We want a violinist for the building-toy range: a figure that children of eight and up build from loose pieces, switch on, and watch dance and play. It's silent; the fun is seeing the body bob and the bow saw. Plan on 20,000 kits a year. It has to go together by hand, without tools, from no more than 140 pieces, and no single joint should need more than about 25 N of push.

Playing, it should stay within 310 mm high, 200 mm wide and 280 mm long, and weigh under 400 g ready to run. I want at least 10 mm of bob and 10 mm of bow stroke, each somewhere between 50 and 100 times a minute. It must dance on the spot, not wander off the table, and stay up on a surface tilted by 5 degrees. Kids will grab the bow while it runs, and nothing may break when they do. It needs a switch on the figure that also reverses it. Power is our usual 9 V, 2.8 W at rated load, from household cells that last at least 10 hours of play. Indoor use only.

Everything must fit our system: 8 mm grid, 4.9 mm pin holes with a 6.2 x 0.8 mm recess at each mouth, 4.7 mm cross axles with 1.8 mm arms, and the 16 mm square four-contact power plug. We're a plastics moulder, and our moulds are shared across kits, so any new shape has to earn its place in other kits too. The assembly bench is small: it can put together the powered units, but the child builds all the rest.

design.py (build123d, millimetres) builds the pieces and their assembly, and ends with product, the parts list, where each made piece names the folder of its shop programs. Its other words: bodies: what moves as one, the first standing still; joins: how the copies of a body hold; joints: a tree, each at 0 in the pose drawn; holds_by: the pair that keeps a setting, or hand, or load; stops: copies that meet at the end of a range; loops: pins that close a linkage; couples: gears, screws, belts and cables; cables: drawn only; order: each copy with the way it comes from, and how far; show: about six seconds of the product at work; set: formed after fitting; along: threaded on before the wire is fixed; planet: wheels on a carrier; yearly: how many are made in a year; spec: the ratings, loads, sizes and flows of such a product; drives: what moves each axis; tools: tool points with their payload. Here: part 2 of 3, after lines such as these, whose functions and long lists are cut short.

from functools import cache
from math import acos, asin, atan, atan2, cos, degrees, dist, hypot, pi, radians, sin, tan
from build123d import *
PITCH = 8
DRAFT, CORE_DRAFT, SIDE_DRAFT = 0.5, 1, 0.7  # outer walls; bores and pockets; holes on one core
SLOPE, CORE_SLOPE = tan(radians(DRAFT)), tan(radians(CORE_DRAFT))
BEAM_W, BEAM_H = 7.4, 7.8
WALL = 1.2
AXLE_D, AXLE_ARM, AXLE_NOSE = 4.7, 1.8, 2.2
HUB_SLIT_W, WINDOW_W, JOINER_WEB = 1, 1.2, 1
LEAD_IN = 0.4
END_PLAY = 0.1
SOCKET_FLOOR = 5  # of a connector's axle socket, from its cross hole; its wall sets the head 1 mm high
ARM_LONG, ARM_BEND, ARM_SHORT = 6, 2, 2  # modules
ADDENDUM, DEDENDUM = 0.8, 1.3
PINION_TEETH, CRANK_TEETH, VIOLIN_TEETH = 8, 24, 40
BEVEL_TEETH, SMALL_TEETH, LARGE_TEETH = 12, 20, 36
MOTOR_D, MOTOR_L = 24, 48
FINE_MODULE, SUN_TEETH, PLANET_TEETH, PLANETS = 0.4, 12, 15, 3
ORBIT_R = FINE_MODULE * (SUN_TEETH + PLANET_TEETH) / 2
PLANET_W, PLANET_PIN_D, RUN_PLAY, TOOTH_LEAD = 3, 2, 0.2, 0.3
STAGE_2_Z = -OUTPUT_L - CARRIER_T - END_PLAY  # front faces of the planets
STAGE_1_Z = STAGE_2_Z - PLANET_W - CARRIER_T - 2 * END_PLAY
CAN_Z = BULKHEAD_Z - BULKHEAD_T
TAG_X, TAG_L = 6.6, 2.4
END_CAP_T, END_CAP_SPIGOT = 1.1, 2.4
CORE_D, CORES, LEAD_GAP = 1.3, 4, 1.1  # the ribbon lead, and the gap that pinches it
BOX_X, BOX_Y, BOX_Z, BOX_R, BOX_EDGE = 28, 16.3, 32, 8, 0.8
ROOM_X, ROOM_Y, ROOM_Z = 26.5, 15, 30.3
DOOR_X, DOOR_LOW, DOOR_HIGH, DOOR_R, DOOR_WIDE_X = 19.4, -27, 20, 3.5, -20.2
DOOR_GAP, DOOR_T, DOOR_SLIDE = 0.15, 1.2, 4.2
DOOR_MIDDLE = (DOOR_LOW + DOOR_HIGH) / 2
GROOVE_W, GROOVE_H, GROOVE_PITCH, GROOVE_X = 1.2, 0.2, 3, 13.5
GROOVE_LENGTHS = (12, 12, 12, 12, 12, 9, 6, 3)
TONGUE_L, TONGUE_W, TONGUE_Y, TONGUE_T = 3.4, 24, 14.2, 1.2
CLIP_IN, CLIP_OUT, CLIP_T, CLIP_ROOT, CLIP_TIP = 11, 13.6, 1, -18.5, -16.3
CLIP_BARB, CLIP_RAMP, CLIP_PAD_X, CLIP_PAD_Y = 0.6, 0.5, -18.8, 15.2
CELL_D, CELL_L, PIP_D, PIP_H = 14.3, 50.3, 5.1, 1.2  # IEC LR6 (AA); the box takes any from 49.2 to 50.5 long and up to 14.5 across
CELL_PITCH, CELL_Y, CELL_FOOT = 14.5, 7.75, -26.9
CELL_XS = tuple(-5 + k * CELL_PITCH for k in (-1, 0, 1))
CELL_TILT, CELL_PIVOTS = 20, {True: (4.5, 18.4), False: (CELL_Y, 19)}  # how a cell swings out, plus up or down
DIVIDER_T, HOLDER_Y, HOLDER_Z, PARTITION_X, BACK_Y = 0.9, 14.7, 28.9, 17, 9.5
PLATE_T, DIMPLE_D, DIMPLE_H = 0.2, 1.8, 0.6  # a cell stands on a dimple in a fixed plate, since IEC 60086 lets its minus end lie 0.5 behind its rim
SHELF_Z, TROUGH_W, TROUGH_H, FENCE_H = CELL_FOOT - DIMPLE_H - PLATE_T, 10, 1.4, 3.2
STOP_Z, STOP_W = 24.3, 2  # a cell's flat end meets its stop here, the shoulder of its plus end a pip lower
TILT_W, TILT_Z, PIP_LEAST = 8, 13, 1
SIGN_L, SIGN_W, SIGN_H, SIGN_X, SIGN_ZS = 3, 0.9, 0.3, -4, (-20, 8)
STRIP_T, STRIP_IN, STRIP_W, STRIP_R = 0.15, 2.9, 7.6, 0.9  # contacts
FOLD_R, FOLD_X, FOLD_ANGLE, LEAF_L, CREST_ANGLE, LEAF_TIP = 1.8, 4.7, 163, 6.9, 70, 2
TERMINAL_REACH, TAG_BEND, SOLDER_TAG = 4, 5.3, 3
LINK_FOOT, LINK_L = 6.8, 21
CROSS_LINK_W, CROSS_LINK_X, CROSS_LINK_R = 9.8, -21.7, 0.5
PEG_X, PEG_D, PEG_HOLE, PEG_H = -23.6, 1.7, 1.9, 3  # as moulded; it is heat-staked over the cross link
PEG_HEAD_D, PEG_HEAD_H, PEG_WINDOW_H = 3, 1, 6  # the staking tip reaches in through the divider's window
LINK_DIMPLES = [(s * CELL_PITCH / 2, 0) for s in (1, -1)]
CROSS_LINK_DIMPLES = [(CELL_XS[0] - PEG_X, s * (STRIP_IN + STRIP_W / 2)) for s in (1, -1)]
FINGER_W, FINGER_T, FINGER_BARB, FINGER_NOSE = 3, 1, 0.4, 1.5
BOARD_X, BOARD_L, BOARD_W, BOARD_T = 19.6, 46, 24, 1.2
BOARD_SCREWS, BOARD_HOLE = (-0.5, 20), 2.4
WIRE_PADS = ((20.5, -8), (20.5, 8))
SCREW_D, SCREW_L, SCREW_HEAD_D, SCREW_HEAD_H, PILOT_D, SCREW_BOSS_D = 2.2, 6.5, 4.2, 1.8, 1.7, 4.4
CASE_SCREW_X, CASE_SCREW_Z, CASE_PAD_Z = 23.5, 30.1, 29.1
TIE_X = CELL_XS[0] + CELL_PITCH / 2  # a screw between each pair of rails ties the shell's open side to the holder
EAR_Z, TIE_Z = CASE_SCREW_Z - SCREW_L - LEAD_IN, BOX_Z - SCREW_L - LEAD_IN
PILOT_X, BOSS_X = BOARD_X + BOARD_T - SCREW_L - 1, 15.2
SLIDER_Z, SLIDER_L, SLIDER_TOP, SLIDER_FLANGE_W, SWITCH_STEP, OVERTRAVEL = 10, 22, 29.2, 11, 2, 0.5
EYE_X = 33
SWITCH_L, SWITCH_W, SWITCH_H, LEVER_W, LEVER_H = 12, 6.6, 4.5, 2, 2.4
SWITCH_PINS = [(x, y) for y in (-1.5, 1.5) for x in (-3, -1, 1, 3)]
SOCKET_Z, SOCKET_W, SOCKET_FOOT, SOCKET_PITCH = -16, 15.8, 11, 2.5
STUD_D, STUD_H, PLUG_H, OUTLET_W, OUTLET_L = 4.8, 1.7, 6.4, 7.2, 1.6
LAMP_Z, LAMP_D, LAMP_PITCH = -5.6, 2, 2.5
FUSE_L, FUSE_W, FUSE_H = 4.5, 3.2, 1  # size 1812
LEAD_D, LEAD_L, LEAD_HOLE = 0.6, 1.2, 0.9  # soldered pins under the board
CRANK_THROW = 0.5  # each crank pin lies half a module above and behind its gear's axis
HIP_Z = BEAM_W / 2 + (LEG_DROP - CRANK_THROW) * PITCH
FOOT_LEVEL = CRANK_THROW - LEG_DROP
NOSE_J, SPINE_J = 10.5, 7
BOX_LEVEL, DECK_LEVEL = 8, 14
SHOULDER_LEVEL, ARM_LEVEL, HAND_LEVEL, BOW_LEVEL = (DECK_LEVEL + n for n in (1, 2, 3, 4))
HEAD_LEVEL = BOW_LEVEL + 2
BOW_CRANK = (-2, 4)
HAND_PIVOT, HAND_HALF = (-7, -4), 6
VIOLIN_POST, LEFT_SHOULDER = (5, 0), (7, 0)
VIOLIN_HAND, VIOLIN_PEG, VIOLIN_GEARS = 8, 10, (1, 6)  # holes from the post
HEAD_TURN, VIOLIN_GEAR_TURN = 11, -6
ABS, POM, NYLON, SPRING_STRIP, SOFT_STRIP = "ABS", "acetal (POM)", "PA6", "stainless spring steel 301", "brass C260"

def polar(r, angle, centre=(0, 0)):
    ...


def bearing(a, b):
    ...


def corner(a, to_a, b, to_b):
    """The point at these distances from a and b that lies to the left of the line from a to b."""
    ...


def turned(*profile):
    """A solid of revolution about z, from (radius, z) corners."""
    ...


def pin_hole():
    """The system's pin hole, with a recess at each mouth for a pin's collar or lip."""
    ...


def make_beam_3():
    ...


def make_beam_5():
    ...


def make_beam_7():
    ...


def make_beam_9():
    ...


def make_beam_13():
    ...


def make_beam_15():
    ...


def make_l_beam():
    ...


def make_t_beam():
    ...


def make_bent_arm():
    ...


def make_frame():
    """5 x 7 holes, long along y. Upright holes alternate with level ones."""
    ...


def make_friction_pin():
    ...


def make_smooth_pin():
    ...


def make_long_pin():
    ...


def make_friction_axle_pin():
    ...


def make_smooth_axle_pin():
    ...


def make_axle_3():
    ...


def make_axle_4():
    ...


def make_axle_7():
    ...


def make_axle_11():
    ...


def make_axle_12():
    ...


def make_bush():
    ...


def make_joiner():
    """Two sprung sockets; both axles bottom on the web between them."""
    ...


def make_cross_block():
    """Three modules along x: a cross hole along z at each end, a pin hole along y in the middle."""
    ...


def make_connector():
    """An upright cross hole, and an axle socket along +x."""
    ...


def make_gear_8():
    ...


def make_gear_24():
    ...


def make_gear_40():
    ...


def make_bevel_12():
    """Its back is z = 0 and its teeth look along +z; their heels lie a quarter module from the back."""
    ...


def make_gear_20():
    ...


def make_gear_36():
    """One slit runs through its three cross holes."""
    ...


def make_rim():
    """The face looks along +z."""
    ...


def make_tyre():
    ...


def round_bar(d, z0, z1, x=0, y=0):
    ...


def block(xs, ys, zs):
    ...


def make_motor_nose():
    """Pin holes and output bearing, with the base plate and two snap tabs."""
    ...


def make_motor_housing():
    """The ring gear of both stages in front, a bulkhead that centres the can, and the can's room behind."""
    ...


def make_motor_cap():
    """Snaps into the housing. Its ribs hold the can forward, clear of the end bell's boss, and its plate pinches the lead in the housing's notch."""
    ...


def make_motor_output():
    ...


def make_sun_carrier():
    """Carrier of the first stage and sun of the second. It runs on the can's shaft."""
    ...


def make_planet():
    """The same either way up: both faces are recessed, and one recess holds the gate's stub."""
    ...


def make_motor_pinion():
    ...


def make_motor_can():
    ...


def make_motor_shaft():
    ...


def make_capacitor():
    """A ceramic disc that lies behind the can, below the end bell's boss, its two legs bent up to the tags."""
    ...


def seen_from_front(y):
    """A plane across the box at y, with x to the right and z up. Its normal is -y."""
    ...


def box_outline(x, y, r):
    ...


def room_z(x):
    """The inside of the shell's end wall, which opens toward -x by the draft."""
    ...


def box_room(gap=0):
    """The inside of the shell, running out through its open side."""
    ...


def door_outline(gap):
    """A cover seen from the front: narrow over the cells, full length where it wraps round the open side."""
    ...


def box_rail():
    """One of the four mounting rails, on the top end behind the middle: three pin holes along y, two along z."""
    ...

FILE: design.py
def make_box_shell():
    """Switch face, end walls and mounting rails in one; open toward -x for the cell holder."""
    rail = box_rail()
    rails = [rail, rail.rotate(Axis.Z, 180), rail.rotate(Axis.X, 180), rail.rotate(Axis.Y, 180)]
    slot = SLIDER_L / 2 + SWITCH_STEP + OVERTRAVEL
    with BuildSketch(Plane.XZ) as side:
        Rectangle(2 * BOX_X + 1, 2 * BOX_Z)
    with BuildPart() as part:
        extrude(box_outline(BOX_X, BOX_Y, BOX_R), BOX_Z, both=True)
        extrude(side.sketch, BOX_Y + 1, both=True, taper=DRAFT, mode=Mode.INTERSECT)
        fillet([edge for edge in part.edges() if abs(edge.center().Z) > BOX_Z - 1 and abs(edge.center().Y) > 1], BOX_EDGE)
        add(rails)
        add(box_room(), mode=Mode.SUBTRACT)
        extrude(Plane.XZ * door_outline(0), BOX_Y, both=True, mode=Mode.SUBTRACT)
        for s in (1, -1):
            with BuildSketch(Plane.YZ.offset(ROOM_X)):
                with Locations((0, s * (CASE_PAD_Z + ROOM_Z + 0.5) / 2)):
                    Rectangle(SCREW_HEAD_D + 2.6, ROOM_Z + 0.5 - CASE_PAD_Z)
            extrude(amount=ROOM_X - CASE_SCREW_X + SCREW_HEAD_D / 2 + WALL, dir=(-1, 0, 0), taper=DRAFT)
            add(round_bar(SCREW_HEAD_D + 0.3, s * CASE_SCREW_Z, s * BOX_Z, CASE_SCREW_X), mode=Mode.SUBTRACT)
            add([round_bar(BOARD_HOLE, s * (CASE_PAD_Z - 1), s * BOX_Z, x) for x in (CASE_SCREW_X, TIE_X)], mode=Mode.SUBTRACT)
        with BuildSketch(Plane.YZ.offset(ROOM_X - 1)):
            with Locations((0, SLIDER_Z)):
                Rectangle(BEAM_W + 2 * RUN_PLAY, 2 * slot)
            with Locations((0, SOCKET_Z)):
                Rectangle(SOCKET_W + 2 * DOOR_GAP, SOCKET_W + 2 * DOOR_GAP)
            with Locations((0, LAMP_Z)):
                Circle(LAMP_D / 2 + DOOR_GAP)
        extrude(amount=3, mode=Mode.SUBTRACT)
    return part.part


def cover_side(inset):
    """What the rear cover wraps round, seen from above, so far inside its skin."""
    x, y = inset - BOX_X, BOX_Y - inset
    with BuildSketch() as outline:
        Polygon((x, DOOR_GAP), (DOOR_X, DOOR_GAP), (DOOR_X, y), (x + y * SLOPE, y), align=None)
        fillet(outline.vertices().group_by(Axis.Y)[-1].sort_by(Axis.X)[0], BOX_R - inset)
    return outline.sketch


def clip_tops():
    """A cover's two clips lie under the holder's top wall and under its shelf."""
    return HOLDER_Z - END_PLAY, SHELF_Z - WALL - END_PLAY


def cover():
    """The rear cover. It slides on along +x: its tongue and the pads of its two clips go under the shell, and the clips catch in the holder."""
    inner_y = BOX_Y - DOOR_T
    with BuildSketch() as section:
        add(cover_side(0))
        add(cover_side(DOOR_T), mode=Mode.SUBTRACT)
        split(bisect_by=Plane((0, BACK_Y + DOOR_GAP, 0), z_dir=(0, 1, 0)))
    with BuildSketch(seen_from_front(BOX_Y - GROOVE_H)) as grooves:
        for k, length in enumerate(GROOVE_LENGTHS):
            for end, s in ((DOOR_HIGH, -1), (DOOR_LOW, 1)):
                with Locations((GROOVE_X - k * GROOVE_PITCH, end + s * (DOOR_R + GROOVE_LENGTHS[0] / 2 - 0.5))):
                    SlotOverall(length, GROOVE_W, rotation=90)
    with BuildPart() as clips:
        for top in clip_tops():
            with BuildSketch(seen_from_front(CLIP_IN)):
                crest = CLIP_ROOT + CLIP_RAMP
                Polygon((-BOX_X, top - CLIP_T), (CLIP_TIP, top - CLIP_T), (CLIP_TIP, top), (crest + LEAD_IN, top + CLIP_BARB), (crest, top + CLIP_BARB), (CLIP_ROOT, top), (-BOX_X, top), align=None)
            extrude(amount=CLIP_OUT - CLIP_IN, dir=(0, 1, 0))
            add(block((CLIP_PAD_X, CLIP_TIP), (CLIP_OUT, CLIP_PAD_Y), (top - CLIP_T, top)))
        extrude(cover_side(DOOR_T / 2), BOX_Z, both=True, mode=Mode.INTERSECT)
    with BuildPart() as part:
        extrude(section.sketch, BOX_Z, both=True)
        extrude(Plane.XZ * door_outline(DOOR_GAP), BOX_Y, dir=(0, 1, 0), mode=Mode.INTERSECT)
        start, span = PARTITION_X + WALL, (DOOR_MIDDLE - TONGUE_W / 2, DOOR_MIDDLE + TONGUE_W / 2)
        add(block((start, DOOR_X - DOOR_GAP), (TONGUE_Y - TONGUE_T / 2, inner_y), span))
        add(block((start, start + TONGUE_L), (TONGUE_Y - TONGUE_T / 2, TONGUE_Y + TONGUE_T / 2), span))
        add(clips.part)
        extrude(grooves.sketch, 1, dir=(0, 1, 0), mode=Mode.SUBTRACT)
    return part.part


def make_rear_cover():
    return cover()


def make_front_cover():
    with BuildPart() as part:
        add(mirror(cover(), Plane.XZ, mode=Mode.PRIVATE))
    return part.part


def cells():
    """The six cells in the box: x, side (-1 in front), and whether the plus end is up. They are in series, from one terminal round to the other."""
    return [(x, s, (k % 2 == 0) == (s < 0)) for k, x in enumerate(CELL_XS) for s in (-1, 1)]


def contact_seats(x, z):
    """A contact's places on a wall of the holder, in front and behind: their z looks at the cells, their y outward."""
    return [Pos(x, 0, z) * Rot(0, 180 if z > 0 else 0, 0) * Rot(0, 0, turn) * Rot(-DRAFT, 0, 0) for turn in (180, 0)]


def bridge_seats():
    return contact_seats(TIE_X, HOLDER_Z)


def terminal_seats():
    return contact_seats(CELL_XS[2] + TERMINAL_REACH, HOLDER_Z)


def link_seats():
    return contact_seats(CELL_XS[2] - CELL_PITCH / 2, SHELF_Z - TROUGH_H)


def finger(thickness):
    """A contact's foot is pushed in under it from outside, and its barb snaps over the foot's edge."""
    root, edge, under = STRIP_IN - END_PLAY, STRIP_IN + STRIP_W + END_PLAY, thickness + 0.02
    with BuildPart() as part:
        with BuildSketch(Plane.YZ):
            Polygon((0, -END_PLAY), (root, -END_PLAY), (root, under), (edge, under), (edge, under - FINGER_BARB), (edge + LEAD_IN, under - FINGER_BARB),
                    (edge + FINGER_NOSE, under + 0.2), (edge + FINGER_NOSE, under + FINGER_T), (0, under + FINGER_T), align=None)
        extrude(amount=FINGER_W / 2, both=True)
        with BuildSketch(Plane.XZ):
            Rectangle(FINGER_W, PITCH)
        extrude(amount=BOX_Y, dir=(0, 1, 0), taper=CORE_DRAFT, mode=Mode.INTERSECT)
    return part.part


def holder_windows():
    """Openings in the holder's top wall and floor: one behind each finger and one for each cover clip."""
    reach = FINGER_W / 2 + 1
    behind = block((-reach, reach), (STRIP_IN - END_PLAY, STRIP_IN + STRIP_W + FINGER_NOSE + 1.2), (-4, STRIP_T + 0.1))
    catches = [block((CLIP_ROOT, CLIP_TIP + RUN_PLAY), (s * (CLIP_IN - END_PLAY), s * (CLIP_OUT + END_PLAY)), zs)
               for zs in ((HOLDER_Z - END_PLAY, BOX_Z), (SHELF_Z + END_PLAY, -BOX_Z)) for s in (1, -1)]
    return [*(seat * behind for seat in bridge_seats() + terminal_seats() + link_seats()), *catches]


def peg(staked):
    """The holder's peg for the cross link, standing on z = 0: with its staked head, or as moulded."""
    r, head, top = PEG_D / 2, PEG_HEAD_D / 2, PLATE_T + PEG_HEAD_H
    if staked:
        return turned((0, -RUN_PLAY), (r, -RUN_PLAY), (r, PLATE_T), (head, PLATE_T), (head, top - PEG_HEAD_H / 2), (head - PEG_HEAD_H / 2, top), (0, top))
    return turned((0, -RUN_PLAY), (r, -RUN_PLAY), (r, PEG_H - LEAD_IN), (r - LEAD_IN, PEG_H), (0, PEG_H))


def make_cell_holder(staked=True):
    """A closed frame round a divider: it takes the contacts' forces and ties the shell's ends together. The board lies beyond its partition.."""
    back, far = DOOR_T - BOX_X, PARTITION_X + WALL
    root = back - DOOR_T / 2
    trough, half, under = CELL_XS[2] - CELL_PITCH / 2, TROUGH_W / 2, SHELF_Z - WALL

    def end(x, s):
        return x, s * (room_z(x) - END_PLAY)

    with BuildSketch(Plane.XZ) as walls:
        Polygon(end(root, 1), end(far, 1), end(far, -1), end(PARTITION_X, -1), (PARTITION_X, under), (trough + half + WALL, under), end(trough + half + WALL, -1),
                end(trough - half - WALL, -1), (trough - half - WALL, under), (root, under), (root, SHELF_Z), (trough - half, SHELF_Z), (trough - half, SHELF_Z - TROUGH_H),
                (trough + half, SHELF_Z - TROUGH_H), (trough + half, SHELF_Z), (PARTITION_X, SHELF_Z), (PARTITION_X, HOLDER_Z), (root, HOLDER_Z), align=None)
    with BuildSketch(Plane.XZ) as whole:
        Polygon(end(-BOX_X, 1), end(far, 1), end(far, -1), end(-BOX_X, -1), align=None)
    with BuildSketch() as spine:  # the divider, and the back wall that keeps the cells off the covers
        add(box_outline(BOX_X, BOX_Y, BOX_R))
        Polygon((-BOX_X - 1, BACK_Y), (back - BACK_Y * SLOPE, BACK_Y), (back + END_PLAY, 0), (back - BACK_Y * SLOPE, -BACK_Y), (-BOX_X - 1, -BACK_Y), align=None, mode=Mode.INTERSECT)
        with Locations((back, 0)):
            Rectangle(far - back, DIVIDER_T, align=(Align.MIN, Align.CENTER))
    with BuildSketch(Plane.XZ) as ribs:  # a foot under the shelf, a prop under the socket, and a fence between bridge and terminal
        with Locations(end(CELL_XS[0] + WALL, -1)):
            Rectangle(WALL, room_z(CELL_XS[0]) + under + RUN_PLAY, align=(Align.MAX, Align.MIN))
        with Locations((BOARD_X, SOCKET_Z - 3)):
            Rectangle(BOARD_X - PARTITION_X - WALL / 2, WALL, align=(Align.MAX, Align.CENTER))
        with Locations((trough, HOLDER_Z + RUN_PLAY)):
            Rectangle(WALL - END_PLAY, FENCE_H, align=(Align.CENTER, Align.MAX))
    with BuildPart() as part:
        extrude(spine.sketch, BOX_Z, both=True)
        extrude(whole.sketch, BOX_Y, both=True, taper=DRAFT, mode=Mode.INTERSECT)
        extrude(walls.sketch, HOLDER_Y, both=True, taper=DRAFT)
        extrude(ribs.sketch, BACK_Y, both=True, taper=DRAFT)
        for s in (1, -1):  # room for the cover's corner, its tongue and the terminal
            with BuildSketch(seen_from_front(s * BACK_Y)):
                with Locations((DOOR_WIDE_X - END_PLAY, 0)):
                    Rectangle(BOX_X, 2 * BOX_Z, align=(Align.MAX, Align.CENTER))
            extrude(amount=BOX_Y, dir=(0, s, 0), taper=-DRAFT, mode=Mode.SUBTRACT)
            add(block((PARTITION_X - 1, far), (s * (TONGUE_Y - TONGUE_T / 2 - RUN_PLAY), s * BOX_Y), (DOOR_MIDDLE - TONGUE_W / 2 - 1, DOOR_MIDDLE + TONGUE_W / 2 + 1)), mode=Mode.SUBTRACT)
        for seat in terminal_seats():
            add(seat * block((-TAG_BEND, TAG_BEND), (STRIP_IN - END_PLAY, BOX_Y), (0, WALL)), mode=Mode.SUBTRACT)
        add(holder_windows(), mode=Mode.SUBTRACT)
        add([seat * finger(STRIP_T) for seat in bridge_seats() + terminal_seats()] + [seat * finger(PLATE_T) for seat in link_seats()])
        for x, s, plus_up in cells():
            add(block((x - STOP_W / 2, x + STOP_W / 2), (0, s * (STRIP_IN - END_PLAY)), (STOP_Z - plus_up * PIP_LEAST, HOLDER_Z + RUN_PLAY)))
            for z, plus in zip(SIGN_ZS, (not plus_up, plus_up)):
                with Locations((x + SIGN_X, s * DIVIDER_T / 2, z)):
                    Box(SIGN_L, 2 * SIGN_H, SIGN_W)
                    if plus:
                        Box(SIGN_W, 2 * SIGN_H, SIGN_L)
        for x in CELL_XS:  # a cell's upper corner dips into this window as it is tilted in under the shell
            add(block((x - TILT_W / 2, x + TILT_W / 2), (-DIVIDER_T, DIVIDER_T), (TILT_Z, STOP_Z - PIP_LEAST)), mode=Mode.SUBTRACT)
        add(block((CROSS_LINK_X - CROSS_LINK_W / 2 - END_PLAY, CROSS_LINK_X + CROSS_LINK_W / 2 + END_PLAY), (-DIVIDER_T, DIVIDER_T), (SHELF_Z, SHELF_Z + PEG_WINDOW_H)), mode=Mode.SUBTRACT)
        add(Pos(PEG_X, 0, SHELF_Z) * peg(staked))
        for s in (1, -1):
            ear, tie = (s * EAR_Z, s * CASE_PAD_Z), (s * TIE_Z, s * room_z(TIE_X + SCREW_BOSS_D))
            add([round_bar(SCREW_BOSS_D, *ear, CASE_SCREW_X), round_bar(SCREW_BOSS_D, *tie, TIE_X)])
            add(block((PARTITION_X + 0.5, CASE_SCREW_X), (-WALL / 2, WALL / 2), (s * (BOARD_L / 2 + 0.7), s * CASE_PAD_Z)))
            add([round_bar(PILOT_D, *ear, CASE_SCREW_X), round_bar(PILOT_D, *tie, TIE_X)], mode=Mode.SUBTRACT)
        with Locations(*(Pos(0, 0, z) * Rot(0, 90, 0) for z in BOARD_SCREWS)):
            add(round_bar(SCREW_BOSS_D, BOSS_X, BOARD_X))
            add(round_bar(PILOT_D, PILOT_X, BOARD_X), mode=Mode.SUBTRACT)
    return part.part


def strip(line, thickness=STRIP_T):
    """Contact strip bent along its middle line: corners of x, z and the bend's inner radius."""
    with BuildPart() as part:
        with BuildSketch(Plane.XZ):
            with BuildLine():
                FilletPolyline(*((x, z + thickness / 2) for x, z, _ in line), radius=[r + thickness / 2 for *_, r in line[1:-1]])
            trace(line_width=thickness)
        extrude(amount=STRIP_W / 2, both=True)
    return part.part


def both_ways(half):
    return [*((-x, z, r) for x, z, r in reversed(half)), *half]


def leaf(x):
    """A spring for the cell at x, as it sits: folded back over its foot to a crest that presses on the cell."""
    setback = (FOLD_R + STRIP_T / 2) * tan(radians(FOLD_ANGLE / 2))
    fold = x + FOLD_X + setback, 0
    crest = polar(setback + LEAF_L, FOLD_ANGLE, fold)
    return [(*fold, FOLD_R), (*crest, STRIP_R), (*polar(LEAF_TIP, FOLD_ANGLE + CREST_ANGLE, crest), 0)]


def bridge_line():
    return both_ways(leaf(CELL_PITCH / 2))


def terminal_line():
    return [(-TAG_BEND, SOLDER_TAG, 0), (-TAG_BEND, 0, STRIP_R), *leaf(TERMINAL_REACH)]


def link_line():
    """A foot in the holder's trough, and two wings that lie on its shelf under the cells."""
    return both_ways([(LINK_FOOT / 2, 0, STRIP_R), (LINK_FOOT / 2 + TROUGH_H - END_PLAY, TROUGH_H, STRIP_R), (LINK_L / 2, TROUGH_H, 0)])


def dimple(z):
    """The form of a dimple that rises from a face at z, with a flat top and walls at 45 degrees."""
    return turned((0, z), (DIMPLE_D / 2 + DIMPLE_H, z), (DIMPLE_D / 2, z + DIMPLE_H), (0, z + DIMPLE_H))


def make_bridge_contact():
    return strip(bridge_line())


def make_terminal_contact():
    return strip(terminal_line())


def make_link_contact():
    with BuildPart() as part:
        add(strip(link_line(), PLATE_T))
        with Locations(*LINK_DIMPLES):
            add(dimple(TROUGH_H + PLATE_T))
            add(dimple(TROUGH_H), mode=Mode.SUBTRACT)
    return part.part


def make_cross_link():
    """Lies on the shelf under both outer cells, through the divider. Its hole, at the origin, drops over the holder's peg, which is then staked."""
    with BuildPart() as part:
        with BuildSketch():
            with Locations((CROSS_LINK_X - PEG_X, 0)):
                RectangleRounded(CROSS_LINK_W, 2 * BACK_Y, CROSS_LINK_R)
            Circle(PEG_HOLE / 2, mode=Mode.SUBTRACT)
        extrude(amount=PLATE_T)
        with Locations(*CROSS_LINK_DIMPLES):
            add(dimple(PLATE_T))
            add(dimple(0), mode=Mode.SUBTRACT)
    return part.part


def make_slider():
    """The switch's orange slide, in the box's axes. Its eye is a pin hole; a fork inside takes the switch's lever."""
    under, half = BOARD_X + BOARD_T + SWITCH_H + END_PLAY, SLIDER_L / 2
    with BuildSketch(Plane.XZ) as side:
        with Locations((under, 0)):
            Rectangle(SLIDER_TOP - under, SLIDER_L, align=(Align.MIN, Align.CENTER))
        with Locations((EYE_X, 0)):
            Circle(BEAM_W / 2)
            Rectangle(EYE_X - SLIDER_TOP + 1, BEAM_W, align=(Align.MAX, Align.CENTER))
    with BuildPart() as part:
        extrude(side.sketch, BEAM_W / 2, both=True, taper=DRAFT)
        add(block((under, ROOM_X - END_PLAY), (-SLIDER_FLANGE_W / 2, SLIDER_FLANGE_W / 2), (0.5 - half, half - 0.5)))
        with Locations(Pos(EYE_X, 0, 0) * Rot(90, 0, 0)):
            add(pin_hole(), mode=Mode.SUBTRACT)
        fork = LEVER_W / 2 + END_PLAY
        for z0, z1 in ((-fork, fork), (fork + WALL, half - WALL), (-fork - WALL, WALL - half)):
            add(block((under, SLIDER_TOP - WALL), (WALL - BEAM_W / 2, BEAM_W / 2 - WALL), (z0, z1)), mode=Mode.SUBTRACT)
    return part.part


def socket_pins():
    return [(SOCKET_Z, (k - (CORES - 1) / 2) * SOCKET_PITCH) for k in range(CORES)]


def lamp_pins():
    return [(LAMP_Z, s * LAMP_PITCH / 2) for s in (-1, 1)]


def make_board():
    """Its x runs up the box."""
    with BuildPart() as part:
        with BuildSketch():
            RectangleRounded(BOARD_L, BOARD_W, 1)
            with Locations(*((x, 0) for x in BOARD_SCREWS)):
                Circle(BOARD_HOLE / 2, mode=Mode.SUBTRACT)
            with Locations(*((SLIDER_Z + x, y) for x, y in SWITCH_PINS), *socket_pins(), *lamp_pins(), *WIRE_PADS):
                Circle(LEAD_HOLE / 2, mode=Mode.SUBTRACT)
        extrude(amount=BOARD_T)
    return part.part


def leads(places):
    return [round_bar(LEAD_D, 0, -BOARD_T - LEAD_L, x, y) for x, y in places]


def make_switch_body():
    with BuildPart() as part:
        Box(SWITCH_L, SWITCH_W, SWITCH_H, align=(Align.CENTER, Align.CENTER, Align.MIN))
        reach = LEVER_W / 2 + SWITCH_STEP
        add(block((-reach, reach), (-LEVER_W / 2 - 0.05, LEVER_W / 2 + 0.05), (SWITCH_H - 2, SWITCH_H)), mode=Mode.SUBTRACT)
        add(leads(SWITCH_PINS))
    return part.part


def make_switch_lever():
    return block((-LEVER_W / 2, LEVER_W / 2), (-LEVER_W / 2, LEVER_W / 2), (SWITCH_H - 2, SWITCH_H + LEVER_H))


def make_lamp():
    """A tower LED, whose tip shows in the switch face."""
    top = BOX_X - BOARD_X - BOARD_T
    with BuildPart() as part:
        add(block((-1.4, 1.4), (-2, 2), (0, 3.5)))
        add(round_bar(LAMP_D, 0, top))
        add(leads((0, y) for _, y in lamp_pins()))
    return part.part


def make_fuse():
    return block((-FUSE_L / 2, FUSE_L / 2), (-FUSE_W / 2, FUSE_W / 2), (0, FUSE_H))


def plug_face(z, grow=0):
    """Two studs and a bar, standing on z: the face of the kit's stacking plug."""
    with BuildPart() as part:
        for x in (PITCH / 2, -PITCH / 2):
            add(round_bar(STUD_D + grow, z, z + STUD_H + grow, x, PITCH / 2))
        with BuildSketch(Plane.XY.offset(z)):
            with Locations((0, -PITCH / 2)):
                SlotCenterToCenter(PITCH, STUD_D + grow)
        extrude(amount=STUD_H + grow)
    return part.part


def make_socket():
    top = BOX_X - BOARD_X - BOARD_T
    with BuildPart() as part:
        add(block((-SOCKET_FOOT / 2, SOCKET_FOOT / 2), (-SOCKET_FOOT / 2, SOCKET_FOOT / 2), (0, top)))
        add(block((-SOCKET_W / 2, SOCKET_W / 2), (-SOCKET_W / 2, SOCKET_W / 2), (top - 2, top)))
        add(plug_face(top))
        add(leads((0, y) for _, y in socket_pins()))
    return part.part


def make_plug():
    with BuildPart() as part:
        Box(SOCKET_W, SOCKET_W, PLUG_H, align=(Align.CENTER, Align.CENTER, Align.MIN))
        add(plug_face(PLUG_H))
        add(block((-OUTLET_W / 2, OUTLET_W / 2), (-SOCKET_W / 2 - OUTLET_L, -(PITCH + STUD_D) / 2), (STUD_H, PLUG_H + STUD_H)))
        add(plug_face(0, -0.04), mode=Mode.SUBTRACT)
        add(block((-SOCKET_W / 2, SOCKET_W / 2), (-SOCKET_W / 2 + 1, SOCKET_W / 2 - 1), (STUD_H - 0.1, STUD_H + 0.2)) & block((-SOCKET_W / 2 + 1, SOCKET_W / 2 - 1), (-SOCKET_W, SOCKET_W), (0, PLUG_H)), mode=Mode.SUBTRACT)
        with Locations((0, -PITCH / 2, PLUG_H + STUD_H)), GridLocations(SOCKET_PITCH, 0, CORES, 1):
            Box(1.4, 2.6, 1.6, mode=Mode.SUBTRACT)
        with GridLocations(SOCKET_W, PITCH, 2, 2), Locations((0, 0, PLUG_H / 2)):
            Box(1.2, 3, 1.2, mode=Mode.SUBTRACT)
    return part.part


def make_cell():
    r, shoulder = CELL_D / 2, CELL_L - PIP_H
    return turned((0, 0), (r - 0.4, 0), (r, 0.5), (r, shoulder - 0.5), (r - 0.4, shoulder), (PIP_D / 2, shoulder), (PIP_D / 2, CELL_L), (0, CELL_L))


def make_screw():
    r, head = SCREW_D / 2, SCREW_HEAD_D / 2
    with BuildPart() as part:
        add(turned((0, -SCREW_L), (0.2, -SCREW_L), (r, 1.8 - SCREW_L), (r, 0), (head, 0), (head, 1), (1.4, SCREW_HEAD_H), (0, SCREW_HEAD_H)))
        with Locations((0, 0, SCREW_HEAD_H)):
            Box(2, 0.5, 2, mode=Mode.SUBTRACT)
            Box(0.5, 2, 2, mode=Mode.SUBTRACT)
    return part.part


UP, DOWN, LEFT, RIGHT, BACK, FRONT = Rot(0, 0, 0), Rot(180, 0, 0), Rot(0, 90, 0), Rot(0, -90, 0), Rot(-90, 0, 0), Rot(90, 0, 0)
SIDES = ((1, "left"), (-1, "right"))


def spot(i, j, level):
    return [i * PITCH, j * PITCH, HIP_Z + level * PITCH]


def grid(i, j, level, way=UP, turn=0):
    """A place on the building grid: where a piece's z points, and how far it is turned about it."""
    return Pos(*spot(i, j, level)) * way * Rot(0, 0, turn)


def outward(s):
    return LEFT if s > 0 else RIGHT


# The bow crank stands where its teeth meet those of the spine's gear; the arm and the hand follow from their lengths
MESH_LINE = bearing((0, SPINE_J), BOW_CRANK) % 360
MESH_LEAD = (180 / SMALL_TEETH - MESH_LINE) % (360 / SMALL_TEETH)
CRANK_TURN = MESH_LINE - 180 - MESH_LEAD * SMALL_TEETH / LARGE_TEETH - 7 * 360 / LARGE_TEETH
CRANK_PIN = polar(1, CRANK_TURN, BOW_CRANK)
ARM_TIP = (ARM_LONG + ARM_BEND, ARM_BEND + ARM_SHORT)
ELBOW = corner(HAND_PIVOT, HAND_HALF, CRANK_PIN, hypot(*ARM_TIP))
RIGHT_ARM_TURN = bearing(CRANK_PIN, ELBOW) - bearing((0, 0), ARM_TIP)
HAND_TURN = bearing(ELBOW, HAND_PIVOT)
WRIST = polar(HAND_HALF, HAND_TURN, HAND_PIVOT)
LEFT_HAND = corner(LEFT_SHOULDER, hypot(*ARM_TIP), VIOLIN_POST, VIOLIN_HAND)
LEFT_ARM_TURN = bearing(LEFT_SHOULDER, LEFT_HAND) + bearing((0, 0), ARM_TIP)
VIOLIN_TURN = bearing(VIOLIN_POST, LEFT_HAND)
VIOLIN_AXES = [polar(n, VIOLIN_TURN, VIOLIN_POST) for n in VIOLIN_GEARS]
TOOTH_STEP = 360 / VIOLIN_TEETH
VIOLIN_GEAR_TURNS = (VIOLIN_GEAR_TURN, (2 * VIOLIN_TURN + TOOTH_STEP / 2 - VIOLIN_GEAR_TURN) % TOOTH_STEP - TOOTH_STEP)
NECK = polar(2, 90 + HEAD_TURN)
# The bow can't pass through the rear violin gear: it crosses the violin's neck, in the gap between the peg and the front gear
BOW_ANGLE = bearing(WRIST, VIOLIN_AXES[1]) - degrees(asin((VIOLIN_TEETH / 2 + ADDENDUM + AXLE_D / 2 + END_PLAY) / PITCH / dist(WRIST, VIOLIN_AXES[1])))

MOTOR = grid(0, NOSE_J, 0, FRONT)
BOX = grid(0, 0, BOX_LEVEL)
BOARD = BOX * Location(Plane((BOARD_X, 0, 0), (0, 0, 1), (1, 0, 0)))
ON_BOARD = BOARD * Pos(0, 0, BOARD_T)
IN_SEAT = Pos(0, STRIP_IN + STRIP_W / 2, 0)
BOW = grid(*WRIST, BOW_LEVEL, UP, BOW_ANGLE)
HEAD = grid(*NECK, HEAD_LEVEL - 0.5, UP, HEAD_TURN) * Pos(0, 0, SOCKET_FLOOR - END_PLAY) * FRONT
PLANET_PLACES = [MOTOR * Rot(0, 0, k * 360 / PLANETS) * Pos(ORBIT_R, 0, z) for z in (STAGE_1_Z, STAGE_2_Z) for k in range(PLANETS)]
CRANKS = [(s, j) for s, _ in SIDES for j in (-2, 2)]


def leg_pins(n, s):
    c, shin, thigh = CRANK_THROW, f"Shin beam-{n}", f"Thigh beam-{n}"
    return [*((grid(4.5 * s, c, FOOT_LEVEL + k, LEFT), shin, f"Ankle beam-{n}") for k in (2, 4)),
            *((grid(4.5 * s, c, c - k, LEFT), shin, thigh) for k in (1, 2)),
            *((grid(4.5 * s, c + j, c, LEFT), f"Coupler beam-{n}", thigh) for j in (-1, 1))]


# Every pin: its place, then the pieces it snaps into. The last piece of an axle pin grips its axle end
PINS = {
    "Friction pin": [
        *leg_pins(1, 1), *leg_pins(2, -1),
        *((grid(0, 3.5, k, BACK), f"Frame-{2 + k}", "Frame-4") for k in (-1, 1)),
        *((grid(0, NOSE_J, k, BACK), "Frame-4", "Motor nose-1") for k in (-1, 1)),
        *((grid(i, 1.5, DECK_LEVEL - 1, BACK), "Box shell-1", "Frame-5") for i in (-1, 1)),
        *((grid(i, j, 1.5), f"Blue beam-{n}", "Frame-3") for n, i, j in ((1, 2, 1), (2, -2, -1))),
        *((grid(i, j, DECK_LEVEL - 0.5), "Box shell-1", deck) for i, j, deck in ((-2, -1, "Deck beam-1"), (2, -1, "Deck spacer-1"), (2, 1, "Deck spacer-1"))),
        (grid(-2, 2, DECK_LEVEL - 0.5), "Frame-5", "Deck beam-1"),
        (grid(-2, 0, DECK_LEVEL + 0.5), "Deck beam-1", "Shoulder beam-1"),
        *((grid(i, 0, ARM_LEVEL - 0.5), "Shoulder beam-1", "Elbow bracket-1") for i in (-7, -5)),
        (grid(-3, 0, ARM_LEVEL - 0.5), "Shoulder beam-1", "Blue beam-3"),
    ],
    "Smooth pin": [
        *((grid(3.5 * s, j + CRANK_THROW, CRANK_THROW, LEFT), f"Coupler beam-{1 + (s < 0)}", f"Crank gear-{n}") for n, (s, j) in enumerate(CRANKS, 1)),
        (grid(*HAND_PIVOT, HAND_LEVEL - 0.5), "Elbow bracket-1", "Hand beam-1"),
    ],
    "Long pin": [
        *((grid(4.5 * s, CRANK_THROW + j, FOOT_LEVEL, outward(s)), f"Foot beam-{2 * n - 1}", f"Ankle beam-{n}", f"Foot beam-{2 * n}") for n, s in ((1, 1), (2, -1)) for j in (-2, 0)),
        *((grid(i, -3, -0.5), "Frame-1", "Frame-2", "Frame-3") for i in (-2, 2)),
        *((grid(i, j, 2.5, DOWN), "Box shell-1", f"Blue beam-{n}", "Frame-3") for n, i, j in ((1, 2, -1), (2, -2, 1))),  # two only: the box meets both at once
        (grid(2, 0, DECK_LEVEL + 0.5), "Deck spacer-1", "Shoulder beam-1", "Blue beam-3"),
    ],
    "Violin post": [(grid(*VIOLIN_POST, ARM_LEVEL - 0.5), "Shoulder beam-1", "Violin beam-1")],
    "Blue axle pin": [
        *((grid(i, SPINE_J + 0.5, DECK_LEVEL - 1, FRONT), "Frame-5", "Cross block-1") for i in (-1, 1)),
        (grid(*LEFT_SHOULDER, ARM_LEVEL - 0.5, UP, LEFT_ARM_TURN), "Shoulder beam-1", "Arm-1"),
        (grid(*LEFT_HAND, ARM_LEVEL + 0.5, DOWN, -LEFT_ARM_TURN), "Violin beam-1", "Arm-1"),
        (grid(0, 0, ARM_LEVEL + 0.5, UP, HEAD_TURN), "Blue beam-3", "Cross block-2"),
        *((grid(*axis, BOW_LEVEL - 0.5, UP, turn), "Violin beam-1", f"Violin gear-{n}") for n, (axis, turn) in enumerate(zip(VIOLIN_AXES, VIOLIN_GEAR_TURNS), 1)),
        (grid(*polar(VIOLIN_PEG, VIOLIN_TURN, VIOLIN_POST), BOW_LEVEL - 0.5, UP, BOW_ANGLE + 45), "Violin beam-1", None),
    ],
    "Tan axle pin": [
        *((grid(2.5 * s, j, 0, outward(s)), "Frame-2", f"Crank gear-{n}") for n, (s, j) in enumerate(CRANKS, 1)),
        (grid(*BOW_CRANK, DECK_LEVEL + 0.5, UP, CRANK_TURN), "Deck beam-1", "Large bevel gear-2"),
        (grid(*ELBOW, ARM_LEVEL + 0.5, DOWN, -RIGHT_ARM_TURN), "Hand beam-1", "Arm-2"),
        (grid(*CRANK_PIN, ARM_LEVEL - 0.5, UP, RIGHT_ARM_TURN), "Large bevel gear-2", "Arm-2"),
    ],
    "Wrist pin": [(BOW * Pos(0, 0, -PITCH / 2), "Hand beam-1", "Bow connector-1")],
}


def places(kind):
    return [place for place, *_ in PINS[kind]]

def pins(kind, *pieces):
    """The pins of a kind that go into all of these pieces."""
    return [f"{kind}-{n}" for n, (_, *held) in enumerate(PINS[kind], 1) if set(pieces) <= set(held)]


def copies(name, *numbers):
    return [f"{name}-{n}" for n in numbers]


if __name__ == "__main__":
    beam_5, beam_7, beam_9, beam_13, beam_15 = make_beam_5(), make_beam_7(), make_beam_9(), make_beam_13(), make_beam_15()
    l_beam, t_beam, bent_arm, frame, cross_block, bush = make_l_beam(), make_t_beam(), make_bent_arm(), make_frame(), make_cross_block(), make_bush()
    gear_8, bevel_12, gear_20, gear_24, gear_36, gear_40 = make_gear_8(), make_bevel_12(), make_gear_20(), make_gear_24(), make_gear_36(), make_gear_40()
    friction_pin, smooth_pin, long_pin = make_friction_pin(), make_smooth_pin(), make_long_pin()
    friction_axle_pin, smooth_axle_pin, axle_3, axle_12 = make_friction_axle_pin(), make_smooth_axle_pin(), make_axle_3(), make_axle_12()
    connector, planet, cell, screw = make_connector(), make_planet(), make_cell(), make_screw()
    bridge, terminal, link = make_bridge_contact(), make_terminal_contact(), make_link_contact()
    assembly = Compound(children=[
        *[grid(i * s, CRANK_THROW - 7, FOOT_LEVEL, LEFT, 90) * beam_13 for s, _ in SIDES for i in (4, 6)],  # Foot beam
        *[grid(5 * s, CRANK_THROW, FOOT_LEVEL, LEFT, 180) * l_beam for s, _ in SIDES],  # Ankle beam
        *[grid(4 * s, CRANK_THROW, CRANK_THROW - 1, LEFT) * beam_9 for s, _ in SIDES],  # Shin beam
        *[grid(5 * s, CRANK_THROW, CRANK_THROW, LEFT) * t_beam for s, _ in SIDES],  # Thigh beam
        *[grid(4 * s, CRANK_THROW - 2, CRANK_THROW, LEFT, 90) * beam_5 for s, _ in SIDES],  # Coupler beam
        *[grid(0, 0, k) * frame for k in (-1, 0, 1)],  # Frame
        grid(0, SPINE_J, 0, LEFT) * frame,  # Frame-4
        grid(0, 5, DECK_LEVEL - 1) * frame,  # Frame-5
        *[grid(3 * s, j, 0, LEFT) * gear_24 for s, j in CRANKS],  # Crank gear
        *[grid(3 * s, 0, 0, LEFT) * gear_8 for s, _ in SIDES],  # Hip pinion
        grid(-3.5, 0, 0, LEFT) * make_axle_7(),  # Hip axle-1
        grid(1, 0, 0, LEFT) * gear_20,  # Hip bevel gear-1
        grid(0, 0.5, 0, BACK) * make_axle_11(),  # Drive axle-1
        *[grid(0, j, 0, FRONT) * bevel_12 for j in (1.5, NOSE_J - 1)],  # Bevel pinion
        grid(0, 2, 0, FRONT) * bush,  # Bush-1
        grid(0, SPINE_J, 1) * gear_36,  # Large bevel gear-1
        grid(0, SPINE_J, 0.5) * Pos(0, 0, END_PLAY - JOINER_WEB / 2) * axle_3,  # Short axle-1
        grid(0, SPINE_J, 3.5) * make_joiner(),  # Axle joiner-1
        grid(0, SPINE_J, 3.5) * Pos(0, 0, JOINER_WEB / 2 - END_PLAY) * axle_12,  # Spine axle-1
        grid(0, SPINE_J, DECK_LEVEL - 1, BACK) * cross_block,  # Cross block-1
        grid(0, SPINE_J, DECK_LEVEL) * bush,  # Bush-2
        grid(0, SPINE_J, SHOULDER_LEVEL) * gear_20,  # Spine gear-1
        grid(*BOW_CRANK, SHOULDER_LEVEL, UP, CRANK_TURN) * gear_36,  # Large bevel gear-2
        *[grid(2 * s, -3, 2, UP, 90) * beam_7 for s, _ in SIDES],  # Blue beam
        grid(-3, 0, ARM_LEVEL) * beam_7,  # Blue beam-3
        grid(-2, -1, DECK_LEVEL, UP, 90) * beam_7,  # Deck beam-1
        grid(2, -1, DECK_LEVEL, UP, 90) * make_beam_3(),  # Deck spacer-1
        grid(-7, 0, SHOULDER_LEVEL) * beam_15,  # Shoulder beam-1
        grid(HAND_PIVOT[0], 0, ARM_LEVEL, UP, -90) * l_beam,  # Elbow bracket-1
        grid(*LEFT_SHOULDER, ARM_LEVEL, DOWN, -LEFT_ARM_TURN) * bent_arm,  # Arm-1
        grid(*CRANK_PIN, ARM_LEVEL, UP, RIGHT_ARM_TURN) * bent_arm,  # Arm-2
        grid(*ELBOW, HAND_LEVEL, UP, HAND_TURN) * beam_13,  # Hand beam-1
        BOW * connector,  # Bow connector-1
        BOW * LEFT * Pos(0, 0, SOCKET_FLOOR - END_PLAY) * axle_12,  # Bow-1
        grid(*VIOLIN_POST, HAND_LEVEL, UP, VIOLIN_TURN) * beam_15,  # Violin beam-1
        *[grid(*axis, BOW_LEVEL, UP, turn) * gear_40 for axis, turn in zip(VIOLIN_AXES, VIOLIN_GEAR_TURNS)],  # Violin gear
        grid(*polar(1, 90 + HEAD_TURN), HAND_LEVEL, UP, 90 + HEAD_TURN) * cross_block,  # Cross block-2
        grid(*NECK, HAND_LEVEL - 0.5, UP, HEAD_TURN) * axle_3,  # Short axle-2
        grid(*NECK, BOW_LEVEL, UP, HEAD_TURN) * bush,  # Neck bush-1
        HEAD * Rot(0, 0, -90) * connector,  # Head connector-1
        HEAD * Pos(0, 0, -PITCH) * make_axle_4(),  # Head axle-1
        HEAD * Pos(0, 0, 3 * PITCH) * make_rim(),  # Rim-1
        HEAD * Pos(0, 0, 3 * PITCH) * make_tyre(),  # Tyre-1
        *[place * friction_pin for place in places("Friction pin")],  # Friction pin
        *[place * smooth_pin for place in places("Smooth pin")],  # Smooth pin
        *[place * long_pin for place in places("Long pin")],  # Long pin
        *[place * long_pin for place in places("Violin post")],  # Violin post
        *[place * friction_axle_pin for place in places("Blue axle pin")],  # Blue axle pin
        *[place * smooth_axle_pin for place in places("Tan axle pin")],  # Tan axle pin
        *[place * smooth_axle_pin for place in places("Wrist pin")],  # Wrist pin
        MOTOR * make_motor_nose(),  # Motor nose-1
        MOTOR * make_motor_housing(),  # Motor housing-1
        MOTOR * make_motor_cap(),  # Motor cap-1
        MOTOR * make_motor_output(),  # Output carrier-1
        MOTOR * make_sun_carrier(),  # Sun carrier-1
        *[place * planet for place in PLANET_PLACES],  # Planet gear
        MOTOR * make_motor_pinion(),  # Motor pinion-1
        MOTOR * Pos(0, 0, CAN_Z) * make_motor_can(),  # DC motor-1
        MOTOR * Pos(0, 0, CAN_Z) * make_motor_shaft(),  # DC motor shaft-1
        MOTOR * Pos(0, 0, CAN_Z) * make_capacitor(),  # Capacitor-1
        BOX * make_box_shell(),  # Box shell-1
        BOX * make_cell_holder(),  # Cell holder-1
        BOX * make_front_cover(),  # Front cover-1
        BOX * make_rear_cover(),  # Rear cover-1
        *[BOX * seat * IN_SEAT * bridge for seat in bridge_seats()],  # Bridge contact
        *[BOX * seat * IN_SEAT * Rot(0, 0, turn) * terminal for seat, turn in zip(terminal_seats(), (180, 0))],  # Terminal contact
        *[BOX * seat * IN_SEAT * link for seat in link_seats()],  # Link contact
        BOX * Pos(PEG_X, 0, SHELF_Z) * make_cross_link(),  # Cross link-1
        *[BOX * Pos(x, s * CELL_Y, CELL_FOOT + CELL_L / 2) * (UP if plus_up else DOWN) * Pos(0, 0, -CELL_L / 2) * cell for x, s, plus_up in cells()],  # Cell
        BOARD * make_board(),  # Board-1
        ON_BOARD * Pos(SLIDER_Z, 0, 0) * make_switch_body(),  # Switch body-1
        ON_BOARD * Pos(SLIDER_Z, 0, 0) * make_switch_lever(),  # Switch lever-1
        ON_BOARD * Pos(LAMP_Z, 0, 0) * make_lamp(),  # Lamp-1
        ON_BOARD * Pos(SLIDER_Z, WIRE_PADS[1][1], 0) * make_fuse(),  # Fuse-1
        ON_BOARD * Pos(SOCKET_Z, 0, 0) * make_socket(),  # Socket-1
        BOARD * Pos(SOCKET_Z, 0, BOX_X - BOARD_X) * make_plug(),  # Plug-1
        BOX * Pos(0, 0, SLIDER_Z) * make_slider(),  # Slider-1
        *[ON_BOARD * Pos(x, 0, 0) * screw for x in BOARD_SCREWS],  # Screw
        *[BOX * way * Pos(x, 0, z) * screw for x, z in ((CASE_SCREW_X, CASE_SCREW_Z), (TIE_X, BOX_Z)) for way in (UP, DOWN)],  # Screw
    ])

GREY, DARK, BLACK, GREEN, YELLOW, ORANGE = "#a3a3a6", "#4b4a4d", "#1c1c1e", "#4fb053", "#f3ec72", "#f5861f"
AZURE, BLUE, TAN, BROWN, GOLD, RED = "#3e9bc4", "#0a52d4", "#e6d89c", "#7a5238", "#e29a3a", "#b5121b"
X, Y, Z = [1, 0, 0], [0, 1, 0], [0, 0, 1]
MOTOR_AXIS = [0, -1, 0]
CAN = "brushed DC motor 130, 9 V, 8200 rpm, 0.85 A stalled, with self-resetting thermal fuse"
SWITCH = "slide switch DP3T, 3 positions with detent, 12 x 6.6, 2 mm travel, 12 V 1 A"
BOX_Z0 = HIP_Z + BOX_LEVEL * PITCH
CONTACTS = [f"{kind} contact-{n}" for n in (1, 2) for kind in ("Bridge", "Terminal", "Link")]  # three in front, three behind


def moulded(folder, material, colour):
    return {"folder": folder, "material": material, "finish": f"{colour} plastic"}


def stamped(folder):
    return {"folder": folder, "material": SPRING_STRIP, "finish": "nickel", "flexible": True}


def embossed(folder):
    return {"folder": folder, "material": SOFT_STRIP, "finish": "nickel"}


def hinge(name, on, moves, at, axis, **more):
    return {"name": name, "type": "hinge", "on": on, "moves": moves, "at": list(at), "axis": axis, **more}


def put(what, way, travel=12):
    return {"put": [what] if isinstance(what, str) else what, "from": list(way), "travel": travel}


def minus(way):
    return [-v for v in way]


def leg(n):
    shin, thigh, ankle, coupler = (f"{name} beam-{n}" for name in ("Shin", "Thigh", "Ankle", "Coupler"))
    return [*copies("Foot beam", 2 * n - 1, 2 * n), ankle, shin, thigh, coupler, *pins("Long pin", ankle), *pins("Friction pin", ankle), *pins("Friction pin", thigh), *pins("Smooth pin", coupler)]


def leg_steps(n, out):
    shin, thigh, ankle, coupler = (f"{name} beam-{n}" for name in ("Shin", "Thigh", "Ankle", "Coupler"))
    return [{"put": [f"Foot beam-{2 * n - 1}"]}, put(pins("Long pin", ankle), out), put(ankle, out, 20),
            put(pins("Friction pin", ankle), minus(out)), put(shin, minus(out)), put(pins("Friction pin", shin, thigh), out), put(thigh, out),
            put(pins("Friction pin", coupler), minus(out)), put(coupler, minus(out))]


def ribbon(k):
    """One core of the motor's lead: up out of the motor, forward past the spine, round behind the box and into the plug."""
    side = (k - (CORES - 1) / 2) * CORE_D
    tail, level, plug_x = NOSE_J * PITCH + MOTOR_L - END_CAP_T - LEAD_GAP / 2, BOX_Z0 + SOCKET_Z, BOX_X + PLUG_H / 2 + 0.6
    switched = [[TAG_X * side / abs(side), tail - 0.2, HIP_Z + 1], Z] if abs(side) < CORE_D else [[side, tail, HIP_Z + 9], Z]
    way = [switched, [[side, tail, HIP_Z + 12], Z], [[side - 3, tail - 11, HIP_Z + 22], minus(Y)], [[side - 9, 86, HIP_Z + 25], [0, -1, 0.2]],
           [[0.8 * side - 10, 54, HIP_Z + 38 - 0.6 * side], [0, -1, 0.5]], [[6, 28, level - side], X], [[plug_x, 17, level - side], minus(Y)], [[plug_x, SOCKET_W / 2 + OUTLET_L, level - side], minus(Y)]]
    return {"d": CORE_D, "finish": "black rubber", "through": [["torso", *point] for point in way]}


def cell_wire(s, colour):
    """From a terminal's solder tag to the board."""
    tag_x, pad = CELL_XS[2] + TERMINAL_REACH + TAG_BEND + STRIP_T / 2, WIRE_PADS[0]
    return {"d": 0.9, "finish": f"{colour} plastic", "through": [
        ["torso", [tag_x, s * CELL_Y, BOX_Z0 + HOLDER_Z - 2.2], X], ["torso", [CASE_SCREW_X + 0.8, s * CELL_Y, BOX_Z0 + pad[0] + 3.8], minus(Z)],
        ["torso", [BOARD_X + BOARD_T, s * abs(pad[1]), BOX_Z0 + pad[0]], minus(X)]]}


def cell_step(n, x, s, plus_up):
    """A cell goes in at its cover's opening: upper end first, under the shell and against its leaf; then its foot swings in."""
    y, z = CELL_PIVOTS[plus_up]
    out = [0, *polar(1, s * CELL_TILT - 90)]
    return {**put(f"Cell-{n}", out, 20), "turn": {"at": [x, s * y, BOX_Z0 + z], "axis": X, "angle": s * CELL_TILT}}


product = {
    "name": "Motorized violinist building-block robot toy",
    "yearly": 20000,
    "pieces": {
        "Foot beam": moulded("beam_13", ABS, GREEN), "Hand beam": moulded("beam_13", ABS, GREEN),
        "Ankle beam": moulded("l_beam", ABS, GREY), "Elbow bracket": moulded("l_beam", ABS, GREY),
        "Shin beam": moulded("beam_9", ABS, GREY), "Thigh beam": moulded("t_beam", ABS, YELLOW), "Coupler beam": moulded("beam_5", ABS, YELLOW),
        "Blue beam": moulded("beam_7", ABS, AZURE), "Deck beam": moulded("beam_7", ABS, GREY), "Deck spacer": moulded("beam_3", ABS, GREY),
        "Shoulder beam": moulded("beam_15", ABS, ORANGE), "Violin beam": moulded("beam_15", ABS, GREY),
        "Arm": moulded("bent_arm", ABS, YELLOW), "Frame": moulded("frame", ABS, GREY),
        "Crank gear": moulded("gear_24", POM, ORANGE), "Hip pinion": moulded("gear_8", NYLON, "#9aa3b0"), "Violin gear": moulded("gear_40", POM, GREY),
        "Bevel pinion": moulded("bevel_12", NYLON, TAN), "Large bevel gear": moulded("gear_36", ABS, "#2a292b"),
        "Hip bevel gear": moulded("gear_20", POM, TAN), "Spine gear": moulded("gear_20", POM, TAN),
        "Short axle": moulded("axle_3", POM, GREY), "Head axle": moulded("axle_4", POM, "#6c6e70"), "Hip axle": moulded("axle_7", POM, GREY),
        "Drive axle": moulded("axle_11", POM, GREY), "Spine axle": moulded("axle_12", POM, BLACK), "Bow": moulded("axle_12", POM, BROWN),
        "Bush": moulded("bush", ABS, GREY), "Neck bush": moulded("bush", ABS, RED), "Axle joiner": moulded("joiner", ABS, GREY),
        "Cross block": moulded("cross_block", ABS, GREY), "Head connector": moulded("connector", ABS, DARK), "Bow connector": moulded("connector", ABS, ORANGE),
        "Rim": moulded("rim", ABS, GOLD), "Tyre": {"folder": "tyre", "material": "TPE", "finish": "black rubber"},
        "Friction pin": moulded("friction_pin", POM, BLACK), "Smooth pin": moulded("smooth_pin", POM, BLACK),
        "Long pin": moulded("long_pin", POM, BLUE), "Violin post": moulded("long_pin", POM, GREY),
        "Blue axle pin": moulded("friction_axle_pin", POM, BLUE), "Wrist pin": moulded("smooth_axle_pin", POM, TAN), "Tan axle pin": moulded("smooth_axle_pin", POM, TAN),
        "Motor nose": moulded("motor_nose", ABS, DARK), "Motor housing": moulded("motor_housing", NYLON, GREY), "Motor cap": moulded("motor_cap", ABS, GREY),
        "Output carrier": moulded("motor_output", NYLON, ORANGE), "Sun carrier": moulded("sun_carrier", NYLON, "white"), "Planet gear": moulded("planet", POM, "white"),
        "Motor pinion": {"bought": "brass pinion, module 0.4, 12 teeth, for a 2 mm shaft", "material": "brass", "finish": "brass", "grams": 0.4},
        "DC motor": {"bought": CAN, "material": "steel", "finish": "zinc steel", "grams": 16.6},
        "DC motor shaft": {"bought": CAN, "material": "steel", "finish": "steel", "grams": 0.3},
        "Capacitor": {"bought": "ceramic disc capacitor 100 nF 50 V, motor suppression", "material": "ceramic", "finish": "#c8782a plastic", "grams": 0.1},
        "Box shell": moulded("box_shell", ABS, "#8e8e91"), "Cell holder": {**moulded("cell_holder", ABS, GREY), "set": True},
        "Front cover": moulded("front_cover", ABS, DARK), "Rear cover": moulded("rear_cover", ABS, DARK), "Slider": moulded("slider", ABS, ORANGE),
        "Bridge contact": stamped("bridge_contact"), "Terminal contact": stamped("terminal_contact"), "Link contact": embossed("link_contact"), "Cross link": embossed("cross_link"),
        "Cell": {"bought": "CELL AA", "grams": 23},
        "Board": {"folder": "board", "material": "FR4", "finish": "green plastic"},
        "Switch body": {"bought": SWITCH, "material": "zinc steel", "finish": "zinc steel", "grams": 0.9},
        "Switch lever": {"bought": SWITCH, "material": "pom", "finish": "black plastic", "grams": 0.05},
        "Lamp": {"bought": "tower LED 2 mm, green, two chips back to back, 10 mA", "material": "epoxy", "finish": "#3f7a55 plastic", "grams": 0.1},
        "Fuse": {"bought": "resettable fuse 1812, 0.75 A hold, 24 V", "material": "epoxy", "finish": f"{DARK} plastic", "grams": 0.05},
        "Socket": {"bought": "four-contact studded socket 16 x 16, 9 V 1 A", "material": "ABS", "finish": f"{DARK} plastic", "grams": 1.5},
        "Plug": {"bought": "four-contact stacking plug 16 x 16 on a 200 mm ribbon lead, 9 V 1 A", "material": "ABS", "finish": f"{DARK} plastic", "grams": 5},
        "Screw": {"bought": f"TAPPING {SCREW_D}x{SCREW_L}"},
    },
    # A smooth pin turns freely in both its holes, yet rides here with one of the two pieces
    "bodies": {
        "left leg": leg(1),
        "right leg": leg(2),
        **{f"crank gear {n}": [f"Crank gear-{n}", f"Tan axle pin-{n}"] for n in range(1, 5)},
        "torso": [
            *copies("Frame", 1, 2, 3, 4, 5), *copies("Blue beam", 1, 2, 3), "Deck beam-1", "Deck spacer-1", "Shoulder beam-1", "Elbow bracket-1", "Arm-1", "Violin beam-1",
            "Cross block-1", "Violin post-1", "Smooth pin-5",
            *(name for kind in ("Friction pin", "Long pin") for name in pins(kind) if name not in leg(1) + leg(2)), *copies("Blue axle pin", 1, 2, 3, 4, 8),
            "Motor nose-1", "Motor housing-1", "Motor cap-1", "DC motor-1", "Capacitor-1",
            "Box shell-1", "Cell holder-1", "Front cover-1", "Rear cover-1", *CONTACTS, "Cross link-1",
            *copies("Cell", 1, 2, 3, 4, 5, 6), "Board-1", "Switch body-1", "Lamp-1", "Fuse-1", "Socket-1", "Plug-1", *copies("Screw", 1, 2, 3, 4, 5, 6)],
        "drive shaft": ["Output carrier-1", "Drive axle-1", *copies("Bevel pinion", 1, 2), "Bush-1"],
        "sun carrier": ["Sun carrier-1"],
        "rotor": ["DC motor shaft-1", "Motor pinion-1"],
        **{f"planet {n}": [f"Planet gear-{n}"] for n in range(1, 2 * PLANETS + 1)},
        "hip shaft": ["Hip axle-1", "Hip bevel gear-1", *copies("Hip pinion", 1, 2)],
        "spine": ["Large bevel gear-1", "Short axle-1", "Axle joiner-1", "Spine axle-1", "Bush-2", "Spine gear-1"],
        "bow crank": ["Large bevel gear-2", "Tan axle pin-5"],
        "right arm": ["Arm-2", *copies("Tan axle pin", 6, 7)],
        "hand": ["Hand beam-1"],
        "bow": ["Bow connector-1", "Bow-1", "Wrist pin-1"],
        "head": ["Blue axle pin-5", "Cross block-2", "Short axle-2", "Neck bush-1", "Head connector-1", "Head axle-1", "Rim-1", "Tyre-1"],
        "rear violin gear": ["Violin gear-1", "Blue axle pin-6"],
        "front violin gear": ["Violin gear-2", "Blue axle pin-7"],
        "slider": ["Slider-1", "Switch lever-1"],
    },
    "joins": [
        # The middle beam on a long pin has no catch of its own: it lies on the ribs, shut in between the collar and the last beam
        *([f"{kind}-{n}", piece, "press" if k and kind in ("Blue axle pin", "Tan axle pin", "Wrist pin") else "snap"]
          for kind, table in PINS.items() for n, (_, *held) in enumerate(table, 1) for k, piece in enumerate(held) if piece and (kind, k) != ("Long pin", 1)),
        *([axle_name, piece, "press"] for axle_name, gripping in (
            ("Hip axle-1", ["Hip bevel gear-1", *copies("Hip pinion", 1, 2)]),
            ("Drive axle-1", ["Output carrier-1", "Bush-1", *copies("Bevel pinion", 1, 2)]),
            ("Short axle-1", ["Large bevel gear-1", "Axle joiner-1"]),
            ("Spine axle-1", ["Axle joiner-1", "Bush-2", "Spine gear-1"]),
            ("Short axle-2", ["Cross block-2", "Neck bush-1", "Head connector-1"]),
            ("Head axle-1", ["Head connector-1", "Rim-1"]),
            ("Bow-1", ["Bow connector-1"]),
            ("DC motor shaft-1", ["Motor pinion-1"])) for piece in gripping),
        ["Tyre-1", "Rim-1", "snap"],  # stretched over the rim's flange
        ["Motor nose-1", "Motor housing-1", "snap"], ["Motor cap-1", "Motor housing-1", "snap"], ["Capacitor-1", "DC motor-1", "solder"],
        ["Front cover-1", "Cell holder-1", "snap"], ["Rear cover-1", "Cell holder-1", "snap"], ["Plug-1", "Socket-1", "press"],
        *([contact, "Cell holder-1", "snap"] for contact in CONTACTS), ["Cell holder-1", "Cross link-1", "stake"],
        *([part, "Board-1", "solder"] for part in ("Switch body-1", "Lamp-1", "Fuse-1", "Socket-1")),
    ],
